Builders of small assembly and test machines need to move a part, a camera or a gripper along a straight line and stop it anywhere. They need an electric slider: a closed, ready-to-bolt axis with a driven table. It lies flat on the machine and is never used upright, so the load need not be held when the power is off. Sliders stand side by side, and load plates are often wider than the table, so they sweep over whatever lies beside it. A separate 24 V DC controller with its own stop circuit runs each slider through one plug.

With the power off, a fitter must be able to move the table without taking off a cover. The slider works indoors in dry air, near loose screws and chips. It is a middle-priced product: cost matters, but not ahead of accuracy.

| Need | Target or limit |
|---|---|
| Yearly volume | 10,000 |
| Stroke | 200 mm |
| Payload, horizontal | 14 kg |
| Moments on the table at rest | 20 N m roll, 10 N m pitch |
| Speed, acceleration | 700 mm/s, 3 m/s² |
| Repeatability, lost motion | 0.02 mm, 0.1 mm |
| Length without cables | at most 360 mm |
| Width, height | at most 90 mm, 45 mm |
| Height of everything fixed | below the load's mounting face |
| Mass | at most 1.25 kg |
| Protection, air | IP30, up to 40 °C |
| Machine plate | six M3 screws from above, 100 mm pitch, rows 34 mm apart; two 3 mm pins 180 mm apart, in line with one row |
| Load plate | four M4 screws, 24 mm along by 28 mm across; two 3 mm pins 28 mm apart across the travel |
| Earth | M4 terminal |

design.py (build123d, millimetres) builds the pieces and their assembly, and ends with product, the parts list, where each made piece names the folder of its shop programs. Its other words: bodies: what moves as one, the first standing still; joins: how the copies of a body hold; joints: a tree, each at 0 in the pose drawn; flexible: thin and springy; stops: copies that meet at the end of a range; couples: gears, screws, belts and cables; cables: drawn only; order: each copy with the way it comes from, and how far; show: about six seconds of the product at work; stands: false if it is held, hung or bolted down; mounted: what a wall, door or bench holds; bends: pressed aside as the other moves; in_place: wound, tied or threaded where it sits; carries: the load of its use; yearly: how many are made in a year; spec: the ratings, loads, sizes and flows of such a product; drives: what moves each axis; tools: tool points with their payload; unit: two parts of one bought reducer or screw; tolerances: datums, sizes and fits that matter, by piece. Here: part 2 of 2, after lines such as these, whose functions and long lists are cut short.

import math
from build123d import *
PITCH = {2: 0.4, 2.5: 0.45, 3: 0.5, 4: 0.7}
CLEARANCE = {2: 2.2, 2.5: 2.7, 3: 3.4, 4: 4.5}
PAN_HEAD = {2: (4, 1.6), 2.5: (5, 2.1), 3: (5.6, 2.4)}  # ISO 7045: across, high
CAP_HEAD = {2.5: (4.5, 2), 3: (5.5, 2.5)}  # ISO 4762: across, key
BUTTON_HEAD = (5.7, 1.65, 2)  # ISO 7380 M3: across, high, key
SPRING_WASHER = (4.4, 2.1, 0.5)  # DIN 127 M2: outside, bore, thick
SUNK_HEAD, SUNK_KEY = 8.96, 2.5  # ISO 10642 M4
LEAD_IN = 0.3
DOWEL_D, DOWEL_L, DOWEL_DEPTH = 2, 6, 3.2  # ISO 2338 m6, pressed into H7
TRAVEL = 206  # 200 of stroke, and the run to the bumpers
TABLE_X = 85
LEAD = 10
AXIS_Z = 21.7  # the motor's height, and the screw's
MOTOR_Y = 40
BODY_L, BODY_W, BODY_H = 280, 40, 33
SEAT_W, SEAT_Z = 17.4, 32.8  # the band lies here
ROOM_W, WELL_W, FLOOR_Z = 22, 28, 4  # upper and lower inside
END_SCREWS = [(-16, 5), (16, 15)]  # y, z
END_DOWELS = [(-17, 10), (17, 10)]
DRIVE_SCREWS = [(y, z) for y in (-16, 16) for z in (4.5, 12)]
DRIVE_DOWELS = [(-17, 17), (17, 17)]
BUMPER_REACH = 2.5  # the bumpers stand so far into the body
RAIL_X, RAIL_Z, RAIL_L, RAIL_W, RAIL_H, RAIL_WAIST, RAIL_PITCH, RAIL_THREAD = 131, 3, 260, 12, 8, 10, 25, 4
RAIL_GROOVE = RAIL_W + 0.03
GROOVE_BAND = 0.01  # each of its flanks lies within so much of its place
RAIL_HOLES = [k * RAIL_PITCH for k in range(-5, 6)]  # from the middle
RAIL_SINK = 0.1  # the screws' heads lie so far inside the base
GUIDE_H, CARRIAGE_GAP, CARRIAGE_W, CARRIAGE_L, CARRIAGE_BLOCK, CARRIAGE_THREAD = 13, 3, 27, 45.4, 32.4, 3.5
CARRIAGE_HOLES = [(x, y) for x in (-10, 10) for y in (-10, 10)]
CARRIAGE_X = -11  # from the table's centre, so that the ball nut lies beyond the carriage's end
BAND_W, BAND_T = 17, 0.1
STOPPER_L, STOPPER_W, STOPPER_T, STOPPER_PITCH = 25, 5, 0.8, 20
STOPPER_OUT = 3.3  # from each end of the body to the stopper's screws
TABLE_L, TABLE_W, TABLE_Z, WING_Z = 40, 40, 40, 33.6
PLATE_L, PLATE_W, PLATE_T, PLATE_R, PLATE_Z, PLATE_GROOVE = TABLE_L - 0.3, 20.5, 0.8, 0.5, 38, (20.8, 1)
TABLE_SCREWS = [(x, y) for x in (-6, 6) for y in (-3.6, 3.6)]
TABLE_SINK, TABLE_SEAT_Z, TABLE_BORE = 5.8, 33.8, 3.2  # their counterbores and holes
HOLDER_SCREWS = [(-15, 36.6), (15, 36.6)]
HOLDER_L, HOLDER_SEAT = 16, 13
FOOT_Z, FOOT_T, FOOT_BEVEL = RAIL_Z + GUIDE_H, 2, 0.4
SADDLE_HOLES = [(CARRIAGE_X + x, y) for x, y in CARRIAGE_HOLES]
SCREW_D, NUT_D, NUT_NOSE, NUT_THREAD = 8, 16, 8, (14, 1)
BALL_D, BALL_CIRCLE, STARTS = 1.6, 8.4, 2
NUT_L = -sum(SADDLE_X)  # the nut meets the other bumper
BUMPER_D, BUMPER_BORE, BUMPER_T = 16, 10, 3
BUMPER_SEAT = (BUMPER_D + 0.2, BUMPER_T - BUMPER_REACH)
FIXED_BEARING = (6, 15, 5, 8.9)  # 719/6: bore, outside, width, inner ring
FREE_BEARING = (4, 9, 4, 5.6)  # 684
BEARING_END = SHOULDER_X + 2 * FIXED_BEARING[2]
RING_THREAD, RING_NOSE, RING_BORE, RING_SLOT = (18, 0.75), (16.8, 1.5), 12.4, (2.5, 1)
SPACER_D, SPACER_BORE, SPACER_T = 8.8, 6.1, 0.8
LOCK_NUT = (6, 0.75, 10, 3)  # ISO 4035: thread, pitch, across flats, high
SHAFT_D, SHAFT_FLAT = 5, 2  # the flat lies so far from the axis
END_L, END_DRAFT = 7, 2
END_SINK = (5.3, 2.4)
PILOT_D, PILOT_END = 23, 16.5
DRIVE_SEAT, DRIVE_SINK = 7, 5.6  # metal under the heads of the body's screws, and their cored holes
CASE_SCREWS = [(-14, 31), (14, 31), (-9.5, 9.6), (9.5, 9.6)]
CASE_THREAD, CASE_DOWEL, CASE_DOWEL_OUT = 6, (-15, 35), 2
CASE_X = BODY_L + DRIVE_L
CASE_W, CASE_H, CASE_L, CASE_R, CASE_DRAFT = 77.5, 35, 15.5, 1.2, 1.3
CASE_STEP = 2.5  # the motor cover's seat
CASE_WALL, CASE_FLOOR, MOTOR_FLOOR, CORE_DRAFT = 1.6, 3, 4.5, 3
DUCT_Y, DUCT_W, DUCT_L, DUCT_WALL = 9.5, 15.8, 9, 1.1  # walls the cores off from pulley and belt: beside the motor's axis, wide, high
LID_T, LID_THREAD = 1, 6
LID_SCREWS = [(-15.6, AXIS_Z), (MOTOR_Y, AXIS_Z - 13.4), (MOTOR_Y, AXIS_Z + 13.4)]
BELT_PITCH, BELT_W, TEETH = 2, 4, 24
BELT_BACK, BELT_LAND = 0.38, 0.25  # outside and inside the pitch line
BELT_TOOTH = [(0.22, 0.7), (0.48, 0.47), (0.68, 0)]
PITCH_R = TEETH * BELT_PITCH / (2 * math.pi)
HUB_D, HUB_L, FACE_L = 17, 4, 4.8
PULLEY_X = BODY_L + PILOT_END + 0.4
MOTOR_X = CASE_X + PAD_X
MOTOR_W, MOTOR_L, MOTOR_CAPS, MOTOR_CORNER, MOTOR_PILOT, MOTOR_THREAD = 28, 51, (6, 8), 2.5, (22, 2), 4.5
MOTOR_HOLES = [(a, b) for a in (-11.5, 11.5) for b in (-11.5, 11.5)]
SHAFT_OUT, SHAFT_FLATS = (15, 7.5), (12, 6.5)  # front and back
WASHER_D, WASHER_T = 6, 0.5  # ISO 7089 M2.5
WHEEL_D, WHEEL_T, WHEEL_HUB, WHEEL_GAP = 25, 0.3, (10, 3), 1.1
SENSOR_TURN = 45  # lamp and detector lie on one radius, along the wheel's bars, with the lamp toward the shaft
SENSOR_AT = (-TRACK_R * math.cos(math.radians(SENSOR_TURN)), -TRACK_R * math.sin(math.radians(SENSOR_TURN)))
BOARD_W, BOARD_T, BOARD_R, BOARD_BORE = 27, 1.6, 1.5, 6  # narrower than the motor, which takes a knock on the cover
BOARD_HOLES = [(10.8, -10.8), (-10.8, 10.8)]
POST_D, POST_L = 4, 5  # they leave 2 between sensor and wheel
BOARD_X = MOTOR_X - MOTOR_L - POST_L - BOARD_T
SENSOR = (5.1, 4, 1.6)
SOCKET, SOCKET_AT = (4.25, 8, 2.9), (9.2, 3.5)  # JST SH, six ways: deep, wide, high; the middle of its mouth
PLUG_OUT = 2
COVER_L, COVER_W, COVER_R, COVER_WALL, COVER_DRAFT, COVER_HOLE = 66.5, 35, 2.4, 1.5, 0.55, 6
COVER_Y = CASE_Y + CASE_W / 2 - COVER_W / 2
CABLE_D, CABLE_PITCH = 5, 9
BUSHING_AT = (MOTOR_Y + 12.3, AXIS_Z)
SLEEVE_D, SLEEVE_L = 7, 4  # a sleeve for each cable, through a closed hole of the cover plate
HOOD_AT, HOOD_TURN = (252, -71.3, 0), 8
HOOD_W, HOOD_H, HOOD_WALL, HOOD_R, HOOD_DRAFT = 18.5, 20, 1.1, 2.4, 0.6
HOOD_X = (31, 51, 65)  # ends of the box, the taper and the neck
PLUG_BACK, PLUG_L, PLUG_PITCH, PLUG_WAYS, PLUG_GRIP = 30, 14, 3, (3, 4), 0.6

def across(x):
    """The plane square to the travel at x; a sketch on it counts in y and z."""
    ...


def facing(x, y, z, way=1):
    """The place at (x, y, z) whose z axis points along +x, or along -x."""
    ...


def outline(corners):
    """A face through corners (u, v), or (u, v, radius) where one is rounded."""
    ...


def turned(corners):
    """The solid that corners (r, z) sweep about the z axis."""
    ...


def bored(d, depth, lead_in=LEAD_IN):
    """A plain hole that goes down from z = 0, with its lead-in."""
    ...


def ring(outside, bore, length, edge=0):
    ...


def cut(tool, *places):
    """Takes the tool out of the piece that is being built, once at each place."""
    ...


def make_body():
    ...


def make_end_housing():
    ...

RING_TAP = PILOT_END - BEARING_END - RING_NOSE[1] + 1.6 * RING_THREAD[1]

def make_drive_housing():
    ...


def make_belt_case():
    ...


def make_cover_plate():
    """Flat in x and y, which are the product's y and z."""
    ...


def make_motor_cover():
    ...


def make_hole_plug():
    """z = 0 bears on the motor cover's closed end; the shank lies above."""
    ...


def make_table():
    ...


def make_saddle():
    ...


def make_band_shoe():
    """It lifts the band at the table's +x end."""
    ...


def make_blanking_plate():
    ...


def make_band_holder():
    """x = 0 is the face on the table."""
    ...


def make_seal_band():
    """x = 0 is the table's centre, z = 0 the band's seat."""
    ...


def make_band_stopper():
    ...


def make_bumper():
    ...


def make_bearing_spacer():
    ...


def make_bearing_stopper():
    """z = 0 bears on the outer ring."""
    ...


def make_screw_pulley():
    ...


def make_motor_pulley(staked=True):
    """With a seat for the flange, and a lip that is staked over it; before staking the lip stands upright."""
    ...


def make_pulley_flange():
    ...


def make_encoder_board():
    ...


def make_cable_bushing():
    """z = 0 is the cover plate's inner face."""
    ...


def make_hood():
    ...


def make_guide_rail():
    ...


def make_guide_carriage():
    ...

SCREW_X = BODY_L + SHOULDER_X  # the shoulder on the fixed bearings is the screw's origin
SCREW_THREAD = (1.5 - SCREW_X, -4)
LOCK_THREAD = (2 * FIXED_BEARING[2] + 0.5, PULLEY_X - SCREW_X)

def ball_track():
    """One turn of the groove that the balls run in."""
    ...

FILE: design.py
def make_ball_screw():
    r, journal, free, end = SCREW_D / 2, FIXED_BEARING[0] / 2, FREE_BEARING[0] / 2, SHAFT_D / 2
    seat, step, tip = -SCREW_X - BUMPER_SEAT[1], LOCK_THREAD[1], LOCK_THREAD[1] + HUB_L + FACE_L
    with BuildPart() as screw:
        add(turned([(0, seat - FREE_BEARING[2]), (free - LEAD_IN, seat - FREE_BEARING[2]), (free, seat - FREE_BEARING[2] + LEAD_IN), (free, seat),
                    (free + 0.7, seat), (free + 0.7, SCREW_THREAD[0]), (r - 0.5, SCREW_THREAD[0]), (r, SCREW_THREAD[0] + 0.5), (r, 0), (journal, 0),
                    (journal, step - 0.2), (journal - 0.2, step), (end, step), (end, tip - LEAD_IN), (end - LEAD_IN, tip), (0, tip)]))
        turns = math.ceil((SCREW_THREAD[1] - SCREW_THREAD[0]) / LEAD)  # the grooves run out at the free end
        cut(ball_track(), *[Location((0, 0, SCREW_THREAD[1] - LEAD * (k + 1)), (0, 0, 45 + 360 * start / STARTS)) for k in range(turns) for start in range(STARTS)])
        with Locations((0, SHAFT_FLAT, step + 0.4)):  # flat for the set screw
            Box(SHAFT_D, 1, tip - step, align=(Align.CENTER, Align.MIN, Align.MIN), mode=Mode.SUBTRACT)
    return screw.part


def make_ball_nut():
    """z = 0 is its shoulder; the threaded nose lies below."""
    r, nose, bore = NUT_D / 2, NUT_THREAD[0] / 2, SCREW_D / 2 + 0.1
    with BuildPart() as nut:
        add(turned([(bore, -NUT_NOSE), (nose - 0.6, -NUT_NOSE), (nose, 0.6 - NUT_NOSE), (nose, 0), (r, 0), (r, NUT_L - 0.4), (r - 0.4, NUT_L), (bore, NUT_L)]))
        with Locations(*[(side * r, 0, NUT_L) for side in (-1, 1)]):  # spanner flats
            Box(2, NUT_D, 10, mode=Mode.SUBTRACT)
        cut(bored(4.5, 0.5, 0), Location((0, r, 4.5), (-90, 0, 0)))  # ball return plug
    return nut.part


def make_inner_ring(bearing):
    bore, _, width, shoulder = bearing
    return ring(shoulder, bore, width, 0.15)


def make_outer_ring(bearing):
    """With its shields, which lie back from the faces."""
    bore, outside, width, shoulder = bearing
    r, rim, gap = outside / 2, outside / 2 - (outside - bore) / 7, shoulder / 2 + 0.1
    return turned([(gap, 0.3), (rim, 0.3), (rim, 0), (r - 0.2, 0), (r, 0.2), (r, width - 0.2), (r - 0.2, width), (rim, width), (rim, width - 0.3), (gap, width - 0.3)])


def make_lock_nut():
    d, _, flats, high = LOCK_NUT
    with BuildPart() as nut:
        with BuildSketch():
            RegularPolygon(flats / 2, 6, major_radius=False)
        extrude(amount=high)
        add(turned([(d / 2, 0), (flats / 2 - 0.2, 0), (flats / 2 + 1, 0.7), (flats / 2 + 1, high - 0.7), (flats / 2 - 0.2, high), (d / 2, high)]), mode=Mode.INTERSECT)
    return nut.part


def make_belt():
    """Round one pulley at the origin and one at x = MOTOR_Y."""
    def at(s, h):
        half = MOTOR_Y + math.pi * PITCH_R
        if s >= half:
            x, y = at(s - half, h)
            return MOTOR_Y - x, -y
        a = max(s - MOTOR_Y, 0) / PITCH_R
        return min(s, MOTOR_Y) + (PITCH_R + h) * math.sin(a), (PITCH_R + h) * math.cos(a)

    tooth = [(-u, depth) for u, depth in reversed(BELT_TOOTH)] + BELT_TOOTH
    count = TEETH + 2 * MOTOR_Y // BELT_PITCH
    with BuildPart() as belt:
        with BuildSketch():
            with Locations((MOTOR_Y / 2, 0)):
                SlotCenterToCenter(MOTOR_Y, 2 * (PITCH_R + BELT_BACK))
            add(outline([at((k + 0.5) * BELT_PITCH + u, -BELT_LAND - depth) for k in range(count) for u, depth in tooth]), mode=Mode.SUBTRACT)
        extrude(amount=BELT_W / 2, both=True)
    return belt.part


# ---------------------------------------------------------------- bought: motor and encoder; z = 0 is the motor's flange
OUTLET = (2, 5, -3.2)  # where the leads leave the rear cap: deep, wide, off centre


def motor_slice(top, length):
    with BuildPart(mode=Mode.PRIVATE) as block:
        with Locations((0, 0, top - length / 2)):
            Box(MOTOR_W, MOTOR_W, length)
        chamfer(block.edges().filter_by(Axis.Z), MOTOR_CORNER if length < MOTOR_L / 2 else 1.6 * MOTOR_CORNER)
        with Locations((0, 0, top)):
            Hole(SHAFT_D / 2 + 0.05)
    return block.part


def make_motor_caps():
    front, rear = MOTOR_CAPS
    with BuildPart() as caps:
        add(motor_slice(0, front))
        add(motor_slice(rear - MOTOR_L, rear))
        add(ring(MOTOR_PILOT[0], SHAFT_D + 0.1, MOTOR_PILOT[1]))
        cut(bored(2.5, MOTOR_THREAD, 0), *MOTOR_HOLES)
        cut(bored(2, MOTOR_THREAD, 0), *[Location((a, b, -MOTOR_L), (180, 0, 0)) for a, b in BOARD_HOLES])
        with Locations((MOTOR_W / 2, OUTLET[2], rear - MOTOR_L)):
            Box(2 * OUTLET[0], OUTLET[1], rear - 1.5, align=(Align.CENTER, Align.CENTER, Align.MAX), mode=Mode.SUBTRACT)
    return caps.part


def make_motor_stator():
    return motor_slice(-MOTOR_CAPS[0], MOTOR_L - sum(MOTOR_CAPS))


def make_motor_shaft():
    r, front, back = SHAFT_D / 2, SHAFT_OUT[0], -MOTOR_L - SHAFT_OUT[1]
    with BuildPart() as shaft:
        add(turned([(0, back), (r - LEAD_IN, back), (r, back + LEAD_IN), (r, front - LEAD_IN), (r - LEAD_IN, front), (0, front)]))
        for z, length in zip((front, back), SHAFT_FLATS):  # flats for the set screws
            with Locations((0, SHAFT_FLAT, z)):
                Box(SHAFT_D, 1, 2 * length, align=(Align.CENTER, Align.MIN, Align.CENTER), mode=Mode.SUBTRACT)
        with Locations((0, 0, back)):  # screwdriver slot
            Box(SHAFT_D, 0.8, 3, mode=Mode.SUBTRACT)
    return shaft.part


def make_code_wheel():
    """z = 0 is the face that the sensor reads; the hub lies on that side too."""
    with BuildPart() as wheel:
        add(ring(WHEEL_D, SHAFT_D + 0.02, WHEEL_T))
        add(ring(WHEEL_HUB[0], SHAFT_D + 0.02, -WHEEL_HUB[1]))
        cut(bored(2, WHEEL_HUB[0] / 2, 0), Location((0, WHEEL_HUB[0] / 2, -WHEEL_HUB[1] / 2), (-90, 0, 0)))
    return wheel.part


def make_encoder_sensor():
    with BuildPart() as sensor:
        Box(*SENSOR[:2], SENSOR[2] - 0.4, align=(Align.CENTER, Align.CENTER, Align.MIN))
        with Locations((-1.2, 0, SENSOR[2]), (1.2, 0, SENSOR[2])):  # lenses of the detector and, at +x, of the lamp
            Cylinder(0.9, 0.4, align=(Align.CENTER, Align.CENTER, Align.MAX))
    return sensor.part


def board_plug_nose(play):
    deep, wide, high = SOCKET
    with BuildPart(mode=Mode.PRIVATE) as nose:
        with BuildSketch(across(0)):
            with Locations((0, -high / 2)):
                Rectangle(wide - 1.4 + play, high - 1.1 + play)
            with Locations((0, 0.7 - high)):  # key
                Rectangle(wide - 0.8 + play, 0.5 + play)
        extrude(amount=1.2 - deep)
    return nose.part


def make_board_socket():
    """Hangs under z = 0, its mouth at x = 0."""
    with BuildPart() as socket:
        Box(*SOCKET, align=(Align.MAX, Align.CENTER, Align.MAX))
        cut(board_plug_nose(0))
    return socket.part


def make_board_plug():
    with BuildPart() as plug:
        with Locations((0, 0, -SOCKET[2] / 2)):
            Box(PLUG_OUT, SOCKET[1], SOCKET[2] - 0.2, align=(Align.MIN, Align.CENTER, Align.CENTER))
        add(board_plug_nose(0.04))
    return plug.part


def make_cable_plug():
    """A keyed housing with a catch. The cables enter at x = 0, where the hood is stretched over its collar; it mates toward -x."""
    shrink = 2 * HOOD_WALL + 2 * PLUG_BACK * math.tan(math.radians(HOOD_DRAFT)) - PLUG_GRIP
    width, height = [ways * PLUG_PITCH + 1.4 for ways in PLUG_WAYS]
    with BuildPart() as plug:
        with BuildSketch(across(0)):
            RectangleRounded(HOOD_W - shrink, HOOD_H - shrink, HOOD_R - HOOD_WALL)
        extrude(amount=-3)
        Box(PLUG_L, width, height, align=(Align.MAX, Align.CENTER, Align.CENTER))
        with Locations((3 - PLUG_L, 0, height / 2)):  # catch for the mating plug's latch
            Box(2, PLUG_PITCH, 1, align=(Align.CENTER, Align.CENTER, Align.MIN))
        with BuildSketch(across(-PLUG_L)):
            with GridLocations(PLUG_PITCH, PLUG_PITCH, *PLUG_WAYS):
                Rectangle(0.8 * PLUG_PITCH, 0.8 * PLUG_PITCH)
                Rectangle(0.64, 0.64, mode=Mode.SUBTRACT)  # contacts
        extrude(amount=PLUG_L / 2, mode=Mode.SUBTRACT)
    return plug.part


# ---------------------------------------------------------------- bought: fasteners; z = 0 bears on the work
def shank(d, length):
    return [(0, -length), (0.38 * d, -length), (d / 2, 0.12 * d - length)]


def key_socket(top, flats, depth):
    with BuildPart(mode=Mode.PRIVATE) as socket:
        with BuildSketch(Plane.XY.offset(top)):
            RegularPolygon(flats / 2, 6, major_radius=False)
        extrude(amount=-depth)
    return socket.part


def make_pan_screw(d, length):
    across_head, high = PAN_HEAD[d]
    with BuildPart() as screw:
        add(turned([*shank(d, length), (d / 2, 0), (across_head / 2, 0), (across_head / 2, high, 0.55 * high), (0, high)]))
        with BuildSketch(Plane.XY.offset(high)):  # cross recess
            Rectangle(1.05 * d, 0.25 * d)
            Rectangle(0.25 * d, 1.05 * d)
        extrude(amount=-0.65 * high, mode=Mode.SUBTRACT)
    return screw.part


def make_cap_screw(d, length):
    across_head, key = CAP_HEAD[d]
    with BuildPart() as screw:
        add(turned([*shank(d, length), (d / 2, 0), (across_head / 2, 0), (across_head / 2, 0.9 * d), (across_head / 2 - 0.1 * d, d), (0, d)]))
        cut(key_socket(d, key, 0.55 * d))
    return screw.part


def make_button_screw(d, length):
    across_head, high, key = BUTTON_HEAD
    with BuildPart() as screw:
        add(turned([*shank(d, length), (d / 2, 0), (across_head / 2, 0), (across_head / 2, 0.15 * high), (0.456 * across_head, 0.4 * high),
                    (0.21 * across_head, high), (0, high)]))
        cut(key_socket(high, key, 0.35 * d))
    return screw.part


def make_sunk_screw(d, length):
    with BuildPart() as screw:
        add(turned([*shank(d, length), (d / 2, (d - SUNK_HEAD) / 2), (SUNK_HEAD / 2, 0), (0, 0)]))
        cut(key_socket(0, SUNK_KEY, 0.44 * d))
    return screw.part


def make_set_screw(d, length, key):
    with BuildPart() as screw:
        add(turned([*shank(d, length), (d / 2, 0), (0, 0)]))
        cut(key_socket(0, key, 0.39 * length))
    return screw.part


def make_dowel():
    r = DOWEL_D / 2
    return turned([(0, 0), (r - 0.2, 0), (r, 0.2), (r, DOWEL_L - 0.2), (r - 0.2, DOWEL_L), (0, DOWEL_L)])


# ---------------------------------------------------------------- assembly
WHEEL_X = MOTOR_X - MOTOR_L - WHEEL_GAP - WHEEL_T
LID_X = CASE_X + CASE_L
STOPPERS_X = (-STOPPER_OUT, BODY_L + STOPPER_OUT)
HOOD_PLACE = Location(HOOD_AT, (0, 0, HOOD_TURN))

if __name__ == "__main__":
    def on_screw(x, way=1):
        return facing(x, 0, AXIS_Z, way)

    def on_motor(x, a=0, b=0, way=1):
        return facing(x, MOTOR_Y + a, AXIS_Z + b, way)

    table = Location((TABLE_X, 0, 0))
    table_ends = [table * Rotation(0, 0, turn) for turn in (0, 180)]
    holders = [place * Location((TABLE_L / 2, 0, 0)) for place in table_ends]
    stopper_holes = [Location((x, side * STOPPER_PITCH / 2, SEAT_Z + BAND_T + STOPPER_T)) for x in STOPPERS_X for side in (-1, 1)]
    socket = on_motor(BOARD_X, *SOCKET_AT)
    dowel_rows = [(DOWEL_DEPTH - DOWEL_L, END_DOWELS), (BODY_L - DOWEL_DEPTH, DRIVE_DOWELS), (CASE_X + CASE_DOWEL_OUT - DOWEL_L, [CASE_DOWEL])]
    holder, shoe, stopper, bumper, dowel = make_band_holder(), make_band_shoe(), make_band_stopper(), make_bumper(), make_dowel()
    inner_ring, outer_ring = make_inner_ring(FIXED_BEARING), make_outer_ring(FIXED_BEARING)
    rail_screw, carriage_screw, holder_screw = make_sunk_screw(RAIL_THREAD, 8), make_button_screw(3, 5), make_pan_screw(2, 16)
    stopper_screw, end_screw, lid_screw, board_screw = make_pan_screw(2, 5), make_pan_screw(2.5, 10), make_pan_screw(3, 6), make_pan_screw(2, 10)
    table_screw, housing_screw, spring_washer = make_cap_screw(3, 8), make_cap_screw(2.5, 12), ring(*SPRING_WASHER)
    motor_screw, case_screw, set_screw = make_cap_screw(2.5, 10), make_cap_screw(2.5, 8), make_set_screw(2.5, 5, 1.3)
    washer, post = ring(WASHER_D, CLEARANCE[2.5], WASHER_T), ring(POST_D, CLEARANCE[2], POST_L)
    assembly = Compound(children=[
        Location() * make_body(),  # Body-1
        Location() * make_end_housing(),  # End housing-1
        Location((BODY_L, 0, 0)) * make_drive_housing(),  # Drive housing-1
        Location((CASE_X, 0, 0)) * make_belt_case(),  # Belt case-1
        facing(LID_X, 0, 0) * make_cover_plate(),  # Cover plate-1
        Location((CASE_X + CASE_STEP, COVER_Y, AXIS_Z)) * make_motor_cover(),  # Motor cover-1
        facing(CASE_X + CASE_STEP - COVER_L, COVER_Y, AXIS_Z) * make_hole_plug(),  # Hole plug-1
        table * make_table(),  # Table-1
        Location((TABLE_X, 0, PLATE_Z)) * make_blanking_plate(),  # Blanking plate-1
        *[place * holder for place in holders],  # Band holder
        *[place * shoe for place in table_ends],  # Band shoe
        table * make_saddle(),  # Saddle-1
        Location((TABLE_X, 0, SEAT_Z)) * make_seal_band(),  # Seal band-1
        *[Location((x, 0, SEAT_Z + BAND_T)) * stopper for x in STOPPERS_X],  # Band stopper
        Location((RAIL_X, 0, RAIL_Z)) * make_guide_rail(),  # Guide rail-1
        Location((TABLE_X + CARRIAGE_X, 0, RAIL_Z)) * make_guide_carriage(),  # Guide carriage-1
        on_screw(SCREW_X) * make_ball_screw(),  # Ball screw-1
        on_screw(TABLE_X + TABLE_L / 2) * make_ball_nut(),  # Ball nut-1
        *[on_screw(x) * bumper for x in (BUMPER_REACH - BUMPER_T, BODY_L - BUMPER_REACH)],  # Bumper
        *[on_screw(SCREW_X + k * FIXED_BEARING[2]) * inner_ring for k in range(2)],  # Fixed bearing inner ring
        *[on_screw(SCREW_X + k * FIXED_BEARING[2]) * outer_ring for k in range(2)],  # Fixed bearing outer ring
        on_screw(-BUMPER_SEAT[1], -1) * make_inner_ring(FREE_BEARING),  # Support bearing inner ring-1
        on_screw(-BUMPER_SEAT[1], -1) * make_outer_ring(FREE_BEARING),  # Support bearing outer ring-1
        on_screw(BODY_L + BEARING_END) * make_bearing_stopper(),  # Bearing stopper-1
        on_screw(BODY_L + BEARING_END) * make_bearing_spacer(),  # Bearing spacer-1
        on_screw(BODY_L + BEARING_END + SPACER_T) * make_lock_nut(),  # Lock nut-1
        on_screw(PULLEY_X) * make_screw_pulley(),  # Screw pulley-1
        on_motor(PULLEY_X) * make_motor_pulley(),  # Motor pulley-1
        on_motor(PULLEY_X + HUB_L + FACE_L) * make_pulley_flange(),  # Pulley flange-1
        *[Location((PULLEY_X + HUB_L / 2, y, AXIS_Z + SHAFT_FLAT + 5)) * set_screw for y in (0, MOTOR_Y)],  # Pulley set screw
        on_screw(PULLEY_X + HUB_L + FACE_L / 2) * make_belt(),  # Belt-1
        on_motor(MOTOR_X) * make_motor_caps(),  # Motor caps-1
        on_motor(MOTOR_X) * make_motor_stator(),  # Motor stator-1
        on_motor(MOTOR_X) * make_motor_shaft(),  # Motor shaft-1
        on_motor(WHEEL_X) * make_code_wheel(),  # Code wheel-1
        Location((WHEEL_X - WHEEL_HUB[1] / 2, MOTOR_Y, AXIS_Z + SHAFT_FLAT + 3)) * make_set_screw(2, 3, 0.9),  # Wheel set screw-1
        on_motor(BOARD_X) * make_encoder_board(),  # Encoder board-1
        on_motor(BOARD_X + BOARD_T, *SENSOR_AT) * Rotation(0, 0, SENSOR_TURN) * make_encoder_sensor(),  # Encoder sensor-1
        socket * make_board_socket(),  # Board socket-1
        socket * make_board_plug(),  # Board plug-1
        *[on_motor(BOARD_X + BOARD_T, a, b) * post for a, b in BOARD_HOLES],  # Board spacer
        facing(LID_X, *BUSHING_AT) * make_cable_bushing(),  # Cable bushing-1
        HOOD_PLACE * make_hood(),  # Hood-1
        HOOD_PLACE * Location((PLUG_BACK, 0, HOOD_H / 2)) * make_cable_plug(),  # Cable plug-1
        *[facing(x, y, z) * dowel for x, holes in dowel_rows for y, z in holes],  # Dowel
        *[Location((RAIL_X + x, 0, RAIL_SINK), (180, 0, 0)) * rail_screw for x in RAIL_HOLES],  # Rail screw
        *[table * Location((x, y, FOOT_Z + FOOT_T)) * carriage_screw for x, y in SADDLE_HOLES],  # Carriage screw
        *[table * Location((x, y, TABLE_SEAT_Z)) * table_screw for x, y in TABLE_SCREWS],  # Table screw
        *[place * facing(HOLDER_SEAT, y, z) * holder_screw for place in holders for y, z in HOLDER_SCREWS],  # Holder screw
        *[place * spring_washer for place in stopper_holes],  # Stopper washer
        *[place * Location((0, 0, SPRING_WASHER[2])) * stopper_screw for place in stopper_holes],  # Stopper screw
        *[facing(END_SINK[1] - END_L, y, z, -1) * end_screw for y, z in END_SCREWS],  # End screw
        *[facing(BODY_L + DRIVE_SEAT, y, z) * housing_screw for y, z in DRIVE_SCREWS],  # Housing screw
        *[facing(CASE_X + CASE_FLOOR, y, z) * case_screw for y, z in CASE_SCREWS],  # Case screw
        *[on_motor(CASE_X + MOTOR_FLOOR, a, b) * washer for a, b in MOTOR_HOLES],  # Motor washer
        *[on_motor(CASE_X + MOTOR_FLOOR + WASHER_T, a, b) * motor_screw for a, b in MOTOR_HOLES],  # Motor screw
        *[on_motor(BOARD_X, a, b, -1) * board_screw for a, b in BOARD_HOLES],  # Board screw
        *[facing(LID_X + LID_T, y, z) * lid_screw for y, z in LID_SCREWS],  # Cover screw
    ])


# ---------------------------------------------------------------- product
def copies(name, last, first=1):
    return [f"{name}-{k}" for k in range(first, last + 1)]


def thread(d, start, end, male=False, pitch=None):
    return {"male": male, "d": d, "pitch": pitch or PITCH[d], "from": list(start), "to": list(end)}


def made(name, material, finish, **more):
    return {name: {"folder": name.lower().replace(" ", "_"), "material": material, "finish": finish, **more}}


def put(names, way, travel=30):
    return {"put": [names] if isinstance(names, str) else names, "from": way, "travel": travel}


def cable(d, finish, *through):
    return {"d": d, "finish": finish, "through": [["frame", list(at), list(way)] for at, way in through]}


BACK, FRONT, ABOVE, BELOW = (1, 0, 0), (-1, 0, 0), (0, 0, 1), (0, 0, -1)
JACKET_X = CASE_X + MOTOR_FLOOR + DUCT_L  # the jackets pass the bushing and butt on the duct's wall
GAP_Y = MOTOR_Y + MOTOR_W / 2 + 0.62  # the cores run between motor and cover


def jacket(z, bends, neck_y):
    """A cable from the belt case, through the bushing, round on the bench and into its plug."""
    inward = (HOOD_PLACE * Location(FRONT)).position - HOOD_PLACE.position
    hood = [((HOOD_PLACE * Location((x, neck_y, HOOD_H / 2))).position, inward) for x in (HOOD_X[2] + 1, PLUG_BACK)]
    return cable(CABLE_D, "#d4d4d2 plastic", *[((x, BUSHING_AT[0], z), BACK) for x in (JACKET_X, LID_X + LID_T + SLEEVE_L + 1)], *bends, *hood)


def core(d, colour, start, z, jacket_z, k, count):
    """One core from its terminal, along the motor, through the case's window and the duct, into its jacket."""
    window = (CASE_X + CASE_STEP, GAP_Y - 0.6, AXIS_Z + 0.8 * (z - AXIS_Z))
    end = (JACKET_X, BUSHING_AT[0] + (0.6 if k % 2 else -0.6), jacket_z + (k - (count - 1) / 2) * 0.5)
    return cable(d, f"{colour} plastic", *start, ((MOTOR_X, GAP_Y, z), BACK), (window, BACK), (end, BACK))


ENCODER_Z, MOTOR_Z = BUSHING_AT[1] + CABLE_PITCH / 2, BUSHING_AT[1] - CABLE_PITCH / 2
encoder_cores = [
    core(0.8, colour, [((BOARD_X - SOCKET[2] / 2, MOTOR_Y + SOCKET_AT[0] + PLUG_OUT, z), (0, 1, 0)), ((BOARD_X + 2, GAP_Y, z), BACK)], z, ENCODER_Z, k, 6)
    for k, colour in enumerate(("white", "orange", "grey", "red", "black", "brown")) for z in [AXIS_Z + SOCKET_AT[1] + k - 2.5]]
motor_cores = [
    core(1, colour, [((MOTOR_X - MOTOR_L + 1.5, MOTOR_Y + MOTOR_W / 2 - 1, z), BACK), ((MOTOR_X - MOTOR_L + MOTOR_CAPS[1] - 0.3, GAP_Y, z), BACK)], z, MOTOR_Z, k, 4)
    for k, colour in enumerate(("black", "green", "red", "blue")) for z in [AXIS_Z + OUTLET[2] + 1.1 * (k - 1.5)]]

GUIDE = "profile rail and carriage miniature 12, long, 260 long, rail ground to width 0/-0.02, tapped M4 from below at pitch 25, 3.72 kN"
PAIR = "angular contact ball bearing 719/6, 6 x 15 x 5, 25 degrees, sealed, matched face to face (DF) with 30 N of preload"
BALL_SCREW = "ball screw and nut 8 x 10, two starts, thread 276 long, nut with M14 x 1 nose, 1.5 kN"
MOTOR = f"NEMA stepper motor 11, 28 x 51, double D shaft 5, four M2.5 in the flange and two M2 in the rear cap, all {MOTOR_THREAD} deep, 0.12 N m, 24 V 1.5 A"
PAINT, ANODISED = "#b4b5b7 paint", "aluminium"
RANGE = (BODY_L - TRAVEL) / 2 - TABLE_X, (BODY_L + TRAVEL) / 2 - TABLE_X

product = {
    "name": "Electric slider, frame 16, stroke 200, folded motor",
    "yearly": 10000,
    "pieces": {
        **made("Body", "aluminium 6063-T6", ANODISED),
        **made("End housing", "aluminium A380", PAINT),
        **made("Drive housing", "aluminium A380", PAINT, threads=[thread(RING_THREAD[0], (PILOT_END, 0, AXIS_Z), (PILOT_END - RING_TAP, 0, AXIS_Z), pitch=RING_THREAD[1])]),
        **made("Belt case", "aluminium A380", PAINT),
        **made("Cover plate", "aluminium 5052-H32", ANODISED),
        **made("Motor cover", "PC-ABS", "#eeeeec plastic"),
        **made("Hole plug", "rubber NBR", "black rubber"),
        **made("Table", "aluminium 6061-T6", ANODISED),
        **made("Saddle", "aluminium 6061-T6", "aluminium"),
        **made("Blanking plate", "aluminium 5052-H32", ANODISED),
        **made("Band holder", "acetal (POM)", "#d8d8d6 plastic"),
        **made("Band shoe", "acetal (POM)", "white plastic"),
        **made("Seal band", "stainless spring steel 301", "stainless steel", flexible=True),
        **made("Band stopper", "stainless spring steel 301", "stainless steel"),
        **made("Bumper", "rubber NBR", "black rubber"),
        **made("Bearing stopper", "aluminium 6061-T6", "aluminium", threads=[thread(RING_THREAD[0], (0, 0, RING_NOSE[1]), (0, 0, PILOT_END - BEARING_END), True, RING_THREAD[1])]),
        **made("Bearing spacer", "stainless steel 304", "stainless steel"),
        **made("Screw pulley", "aluminium 6061-T6", "aluminium"),
        **made("Motor pulley", "aluminium 6061-T6", "aluminium", set=True),
        **made("Pulley flange", "aluminium 5052-H32", "aluminium"),
        **made("Encoder board", "FR4", "green"),
        **made("Cable bushing", "rubber NBR", "black rubber"),
        **made("Hood", "TPE", "#77787a plastic"),
        "Guide rail": {"bought": GUIDE, "material": "bearing steel", "finish": "ground steel", "grams": 169,
                       "threads": [thread(RAIL_THREAD, (x, 0, 0), (x, 0, RAIL_H)) for x in RAIL_HOLES]},
        "Guide carriage": {"bought": GUIDE, "material": "bearing steel", "finish": "ground steel", "grams": 54,
                           "threads": [thread(3, (x, y, GUIDE_H), (x, y, GUIDE_H - CARRIAGE_THREAD)) for x, y in CARRIAGE_HOLES]},
        "Ball screw": {"bought": BALL_SCREW, "material": "bearing steel", "finish": "bright steel", "grams": 104,
                       "threads": [thread(SCREW_D, (0, 0, SCREW_THREAD[0]), (0, 0, SCREW_THREAD[1]), True, LEAD),
                                   thread(LOCK_NUT[0], (0, 0, LOCK_THREAD[0]), (0, 0, LOCK_THREAD[1]), True, LOCK_NUT[1])]},
        "Ball nut": {"bought": BALL_SCREW, "material": "bearing steel", "finish": "grey steel", "grams": 22,
                     "threads": [thread(SCREW_D, (0, 0, -NUT_NOSE), (0, 0, NUT_L), pitch=LEAD), thread(NUT_THREAD[0], (0, 0, -NUT_NOSE), (0, 0, 0), True, NUT_THREAD[1])]},
        "Fixed bearing inner ring": {"bought": PAIR, "material": "bearing steel", "finish": "ground steel", "grams": 1.2},
        "Fixed bearing outer ring": {"bought": PAIR, "material": "bearing steel", "finish": "ground steel", "grams": 2.7},
        "Support bearing inner ring": {"bought": "BEARING 684"},
        "Support bearing outer ring": {"bought": "BEARING 684"},
        "Lock nut": {"bought": "ISO4035 M6x0.75"},
        "Belt": {"bought": "timing belt round-tooth 2 mm, 4 wide, endless, 128 long, 64 teeth", "material": "rubber", "finish": "black rubber", "grams": 0.6, "flexible": True},
        "Motor caps": {"bought": MOTOR, "material": "die-cast aluminium", "finish": "aluminium", "grams": 20,
                       "threads": [thread(2.5, (a, b, 0), (a, b, -MOTOR_THREAD)) for a, b in MOTOR_HOLES]
                       + [thread(2, (a, b, -MOTOR_L), (a, b, MOTOR_THREAD - MOTOR_L)) for a, b in BOARD_HOLES]},
        "Motor stator": {"bought": MOTOR, "material": "laminated steel", "finish": "black paint", "grams": 169},
        "Motor shaft": {"bought": MOTOR, "material": "stainless steel 303", "finish": "ground steel", "grams": 11},
        "Code wheel": {"bought": "reflective code wheel, 200 lines at radius 10.8, on a hub with bore 5", "material": "stainless steel", "finish": "chrome", "grams": 1.6,
                       "threads": [thread(2, (0, WHEEL_HUB[0] / 2, -WHEEL_HUB[1] / 2), (0, SHAFT_D / 2, -WHEEL_HUB[1] / 2))]},
        "Encoder sensor": {"bought": "reflective encoder chip AEDR-8300, 75 lines an inch, two channels, 5 V", "material": "epoxy", "finish": "black plastic", "grams": 0.1},
        "Board socket": {"bought": "board socket JST SH, 6 ways, side entry, 1 A", "material": "nylon", "finish": "white plastic", "grams": 0.2},
        "Board plug": {"bought": "crimp plug JST SH, 6 ways, keyed, 1 A", "material": "nylon", "finish": "white plastic", "grams": 0.1},
        "Cable plug": {"bought": "crimp plug 3 x 4, pitch 3, keyed, 5 A", "material": "nylon", "finish": "black plastic", "grams": 3},
        "Board spacer": {"bought": "round spacer M2 x 5, bore 2.2, outside 4, brass", "material": "brass", "finish": "brass", "grams": 0.4},
        "Dowel": {"bought": "ISO2338 2x6"},
        "Rail screw": {"bought": "ISO10642 M4x8"},
        "Carriage screw": {"bought": "ISO7380 M3x5"},
        "Table screw": {"bought": "ISO4762 M3x8"},
        "Holder screw": {"bought": "ISO7045 M2x16"},
        "Stopper washer": {"bought": "spring lock washer M2, DIN 127 B, 2.1 x 4.4 x 0.5, captive on its screw", "material": "spring steel", "finish": "zinc steel", "grams": 0.04},
        "Stopper screw": {"bought": "ISO7045 M2x5"},
        "End screw": {"bought": "ISO7045 M2.5x10"},
        "Housing screw": {"bought": "ISO4762 M2.5x12"},
        "Case screw": {"bought": "ISO4762 M2.5x8"},
        "Motor washer": {"bought": "ISO7089 M2.5"},
        "Motor screw": {"bought": "ISO4762 M2.5x10"},
        "Board screw": {"bought": "ISO7045 M2x10"},
        "Cover screw": {"bought": "ISO7045 M3x6"},
        "Pulley set screw": {"bought": "ISO4026 M2.5x5"},
        "Wheel set screw": {"bought": "ISO4026 M2x3"},
    },
    # The groove lines up the ground rail, so it is held closer than the general tolerance, and masked for anodising.
    "tolerances": {"Body": {"features": [{"at": [RAIL_X, side * RAIL_GROOVE / 2, (RAIL_Z + FLOOR_Z) / 2], "place": GROOVE_BAND} for side in (-1, 1)]}},
    "bodies": {
        "frame": ["Body-1"],
        "table": ["Table-1", "Saddle-1", "Blanking plate-1", "Guide carriage-1", "Ball nut-1", *copies("Band shoe", 2),
                  *copies("Band holder", 2), *copies("Holder screw", 4), *copies("Carriage screw", 4), *copies("Table screw", 4)],
        "screw": ["Ball screw-1", *copies("Fixed bearing inner ring", 2), "Support bearing inner ring-1", "Bearing spacer-1", "Lock nut-1",
                  "Screw pulley-1", "Pulley set screw-1"],
        "rotor": ["Motor shaft-1", "Motor pulley-1", "Pulley flange-1", "Pulley set screw-2", "Code wheel-1", "Wheel set screw-1"],
    },
    "joins": [
        *[[name, "Table-1", "press"] for name in copies("Band shoe", 2)],
        ["Support bearing inner ring-1", "Ball screw-1", "press"],  # the journal is ground k5
        *[[name, "Body-1", "press"] for name in copies("Dowel", 4)],
        ["Dowel-5", "Drive housing-1", "press"],
        ["Bumper-1", "End housing-1", "glue"],
        ["Bumper-2", "Drive housing-1", "glue"],
        ["Motor pulley-1", "Pulley flange-1", "stake"],
        ["Motor cover-1", "Belt case-1", "snap"],
        ["Hole plug-1", "Motor cover-1", "press"],
        ["Encoder sensor-1", "Encoder board-1", "solder"],
        ["Board socket-1", "Encoder board-1", "solder"],
        ["Board plug-1", "Board socket-1", "press"],
        ["Cable plug-1", "Hood-1", "press"],
        # Thread locker, on the threads that turn or take the screw's torque.
        ["Ball nut-1", "Saddle-1", "glue"],
        ["Lock nut-1", "Ball screw-1", "glue"],
        ["Bearing stopper-1", "Drive housing-1", "glue"],
        ["Pulley set screw-1", "Screw pulley-1", "glue"],
        ["Pulley set screw-2", "Motor pulley-1", "glue"],
        ["Wheel set screw-1", "Code wheel-1", "glue"],
    ],

    "joints": [
        {"name": "slide", "type": "slide", "on": "frame", "moves": "table", "at": [TABLE_X + CARRIAGE_X, 0, FOOT_Z], "axis": BACK, "range": RANGE},
        {"name": "screw", "type": "hinge", "on": "frame", "moves": "screw", "at": [SCREW_X, 0, AXIS_Z], "axis": BACK},
        {"name": "motor", "type": "hinge", "on": "frame", "moves": "rotor", "at": [MOTOR_X, MOTOR_Y, AXIS_Z], "axis": BACK},
    ],
    "stops": [
        {"joint": "slide", "at": RANGE[0], "between": ["Saddle-1", "Bumper-1"]},
        {"joint": "slide", "at": RANGE[1], "between": ["Ball nut-1", "Bumper-2"]},
    ],
    "couples": [
        {"follows": "screw", "drive": "slide", "ratio": -360 / LEAD, "between": ["Ball screw-1", "Ball nut-1"], "unit": True},
        {"follows": "motor", "drive": "screw", "between": ["Motor pulley-1", "Screw pulley-1"], "belt": "Belt-1"},
    ],
    # the shoes lift the band over the table and its screws, and the holders lay it down.
    "bends": [["Seal band-1", name] for name in ("Table-1", *copies("Table screw", 4), *copies("Band shoe", 2), *copies("Band holder", 2))],
    # 0.12 N m x 2 pi x 0.9 / 10 mm is 68 N at rest, and a turning stepper gives 0.8 of that: 54 N.
    # At 3 m/s2, 14 kg with the turning parts and friction need 50 N, so the full payload runs at low speed.
    "drives": [{"joint": "slide", "by": ["Motor stator-1", "Motor shaft-1"], "rated": 25, "peak": 54, "speed": 700, "brake": False}],
    "tools": [{"on": "Table-1", "at": [TABLE_X, 0, TABLE_Z], "payload_kg": 14}],
    "carries": [{"on": ["Table-1"], "newtons": 140}],
    "stands": False, "mounted": ["Body-1"],  # bolted down by the user's six M3 screws
    # Supply. The controller is a separate, fused unit on 24 V DC; there is no brake and no switch.
    #   Its stop button brakes the table with the motor and then cuts the motor's power (category 1): the bumpers are for homing, not for a run-out.
    #   24 V, 1.5 A a phase, from its chopper: four ways of the cable plug (5 A), motor cable, four cores of 0.2 mm2 (A, /A, B, /B), windings.
    #   5 V, 0.1 A, from its logic: two ways of the cable plug, encoder cable, two cores (5 V, 0 V), board plug, encoder board.
    #   Channels A, /A, B, /B: the board's line driver, four cores of the encoder cable, four ways of the plug, the controller's counter.
    #   Earth: the M4 thread in the end housing.
    "cables": [
        jacket(ENCODER_Z, [((341, 42.5, 25), (0.75, -0.65, -0.13)), ((364.4, -5, 16.5), (0.05, -1, -0.13)), ((351.5, -47, 12), (-0.68, -0.72, -0.07))], -CABLE_D / 2),
        jacket(MOTOR_Z, [((336.4, 43, 20.3), (0.8, -0.58, -0.1)), ((360.3, -3, 13.5), (0.1, -1, -0.12)), ((345, -45.5, 10.6), (-0.76, -0.64, -0.02))], CABLE_D / 2),
        *encoder_cores,
        *motor_cores,
    ],
    "order": [
        {"put": ["Body-1"]},
        put(copies("Dowel", 2), FRONT), put(copies("Dowel", 4, 3), BACK),
        {"group": "slide", "steps": [
            {"put": ["Guide rail-1", "Guide carriage-1"]},
            put("Saddle-1", ABOVE),  # with its shoulder pushed against the carriage
            put(copies("Carriage screw", 4), ABOVE),
            put(["Ball screw-1", "Ball nut-1"], BACK, 120),
        ]},
        put("@slide", BACK, 290),
        put(copies("Rail screw", len(RAIL_HOLES)), BELOW),
        {"group": "drive end", "steps": [
            {"put": ["Drive housing-1"]},
            put("Bumper-2", FRONT), put("Dowel-5", BACK),
            put(["Fixed bearing inner ring-1", "Fixed bearing outer ring-1"], BACK),
            put(["Fixed bearing inner ring-2", "Fixed bearing outer ring-2"], BACK),
        ]},
        put("@drive end", BACK, 40),
        put(copies("Housing screw", 4), BACK),  # the saddle is run up to it, so that the nut centres in its thread's play while the locker sets
        put("Bearing spacer-1", BACK), put("Lock nut-1", BACK), put("Bearing stopper-1", BACK),
        put(["Support bearing inner ring-1", "Support bearing outer ring-1"], FRONT),
        {"group": "free end", "steps": [{"put": ["End housing-1"]}, put("Bumper-1", BACK)]},
        put("@free end", FRONT),
        put(copies("End screw", 2), FRONT),
        put("Table-1", ABOVE), put(copies("Table screw", 4), ABOVE), put(copies("Band shoe", 2), ABOVE),
        put("Screw pulley-1", BACK), put("Pulley set screw-1", ABOVE),
        put("Belt case-1", BACK),
        put(copies("Case screw", 4), BACK),
        {"group": "motor", "steps": [
            {"put": ["Motor caps-1", "Motor stator-1", "Motor shaft-1"]},
            {"group": "pulley", "steps": [{"put": ["Pulley flange-1"]}, put("Motor pulley-1", FRONT)]},
            put("@pulley", BACK), put("Pulley set screw-2", ABOVE),
            put("Code wheel-1", FRONT), put("Wheel set screw-1", ABOVE),
            put(copies("Board spacer", 2), FRONT),
            {"group": "board", "steps": [{"put": ["Encoder board-1"]}, put("Encoder sensor-1", BACK), put("Board socket-1", FRONT)]},
            put("@board", FRONT),
            put(copies("Board screw", 2), FRONT),
            put("Board plug-1", (0, 1, 0)),
        ]},
        put("@motor", FRONT),
        put(copies("Motor washer", 4), BACK), put(copies("Motor screw", 4), BACK),
        # The endless belt is slipped over the pulleys with the motor slid in; then the motor is drawn out and tightened
        {"put": ["Belt-1"], "in_place": "wound"},
        put("Cable bushing-1", BACK),  # the cores are laid into the duct first, in full view
        put("Cover plate-1", BACK),  # threaded over the cables, which have no plug yet
        put(copies("Cover screw", 3), BACK),
        put("Motor cover-1", FRONT, 70),
        put("Hole plug-1", FRONT),
        put("Seal band-1", ABOVE),  # it is laid in flat, and the holders bend it
        put("Blanking plate-1", FRONT, 45),
        put("Band holder-1", BACK), put("Band holder-2", FRONT),
        put(copies("Holder screw", 2), BACK), put(copies("Holder screw", 4, 3), FRONT),
        put(copies("Band stopper", 2), ABOVE),  # the greased band is drawn taut with 20 N before the second one is tightened
        put(copies("Stopper washer", 4), ABOVE), put(copies("Stopper screw", 4), ABOVE),
        put("Cable plug-1", ABOVE),  # crimped on last, once the hood has been threaded onto the cables
        put("Hood-1", [math.cos(math.radians(HOOD_TURN)), math.sin(math.radians(HOOD_TURN)), 0], 25),
    ],
    "show": [
        {"move": {"slide": RANGE[0] + 2}, "seconds": 1},
        {"move": {"slide": RANGE[1] - 4}, "seconds": 2},
        {"move": {"slide": sum(RANGE) / 2}, "seconds": 1.2},
        {"move": {"slide": RANGE[1] - 54}, "seconds": 0.8},
        {"move": {"slide": 0}, "seconds": 1.2},
    ],
    "spec": {
        "grams": 1050, "volts": 24, "mates": [["Belt case-1", "NEMA 11"]],
        "ip": 30,
        "work": [{"drive": "motor", "by": "motor", "out": "slide", "travel": LEAD, "newtons": 50, "rated": 120}],  # one turn, in N mm
        # The payload at the overhangs that give the static ratings, 20 N m in roll and 10 N m in pitch with the table at rest, and the motor's full thrust.
        "loads": [{"on": "Table-1", "newtons": 140, "way": BELOW, "at": [TABLE_X, 143, TABLE_Z]},
                  {"on": "Table-1", "newtons": 140, "way": BELOW, "at": [TABLE_X + 71, 0, TABLE_Z]},
                  {"joint": "slide", "newtons": 68}],
    },
}
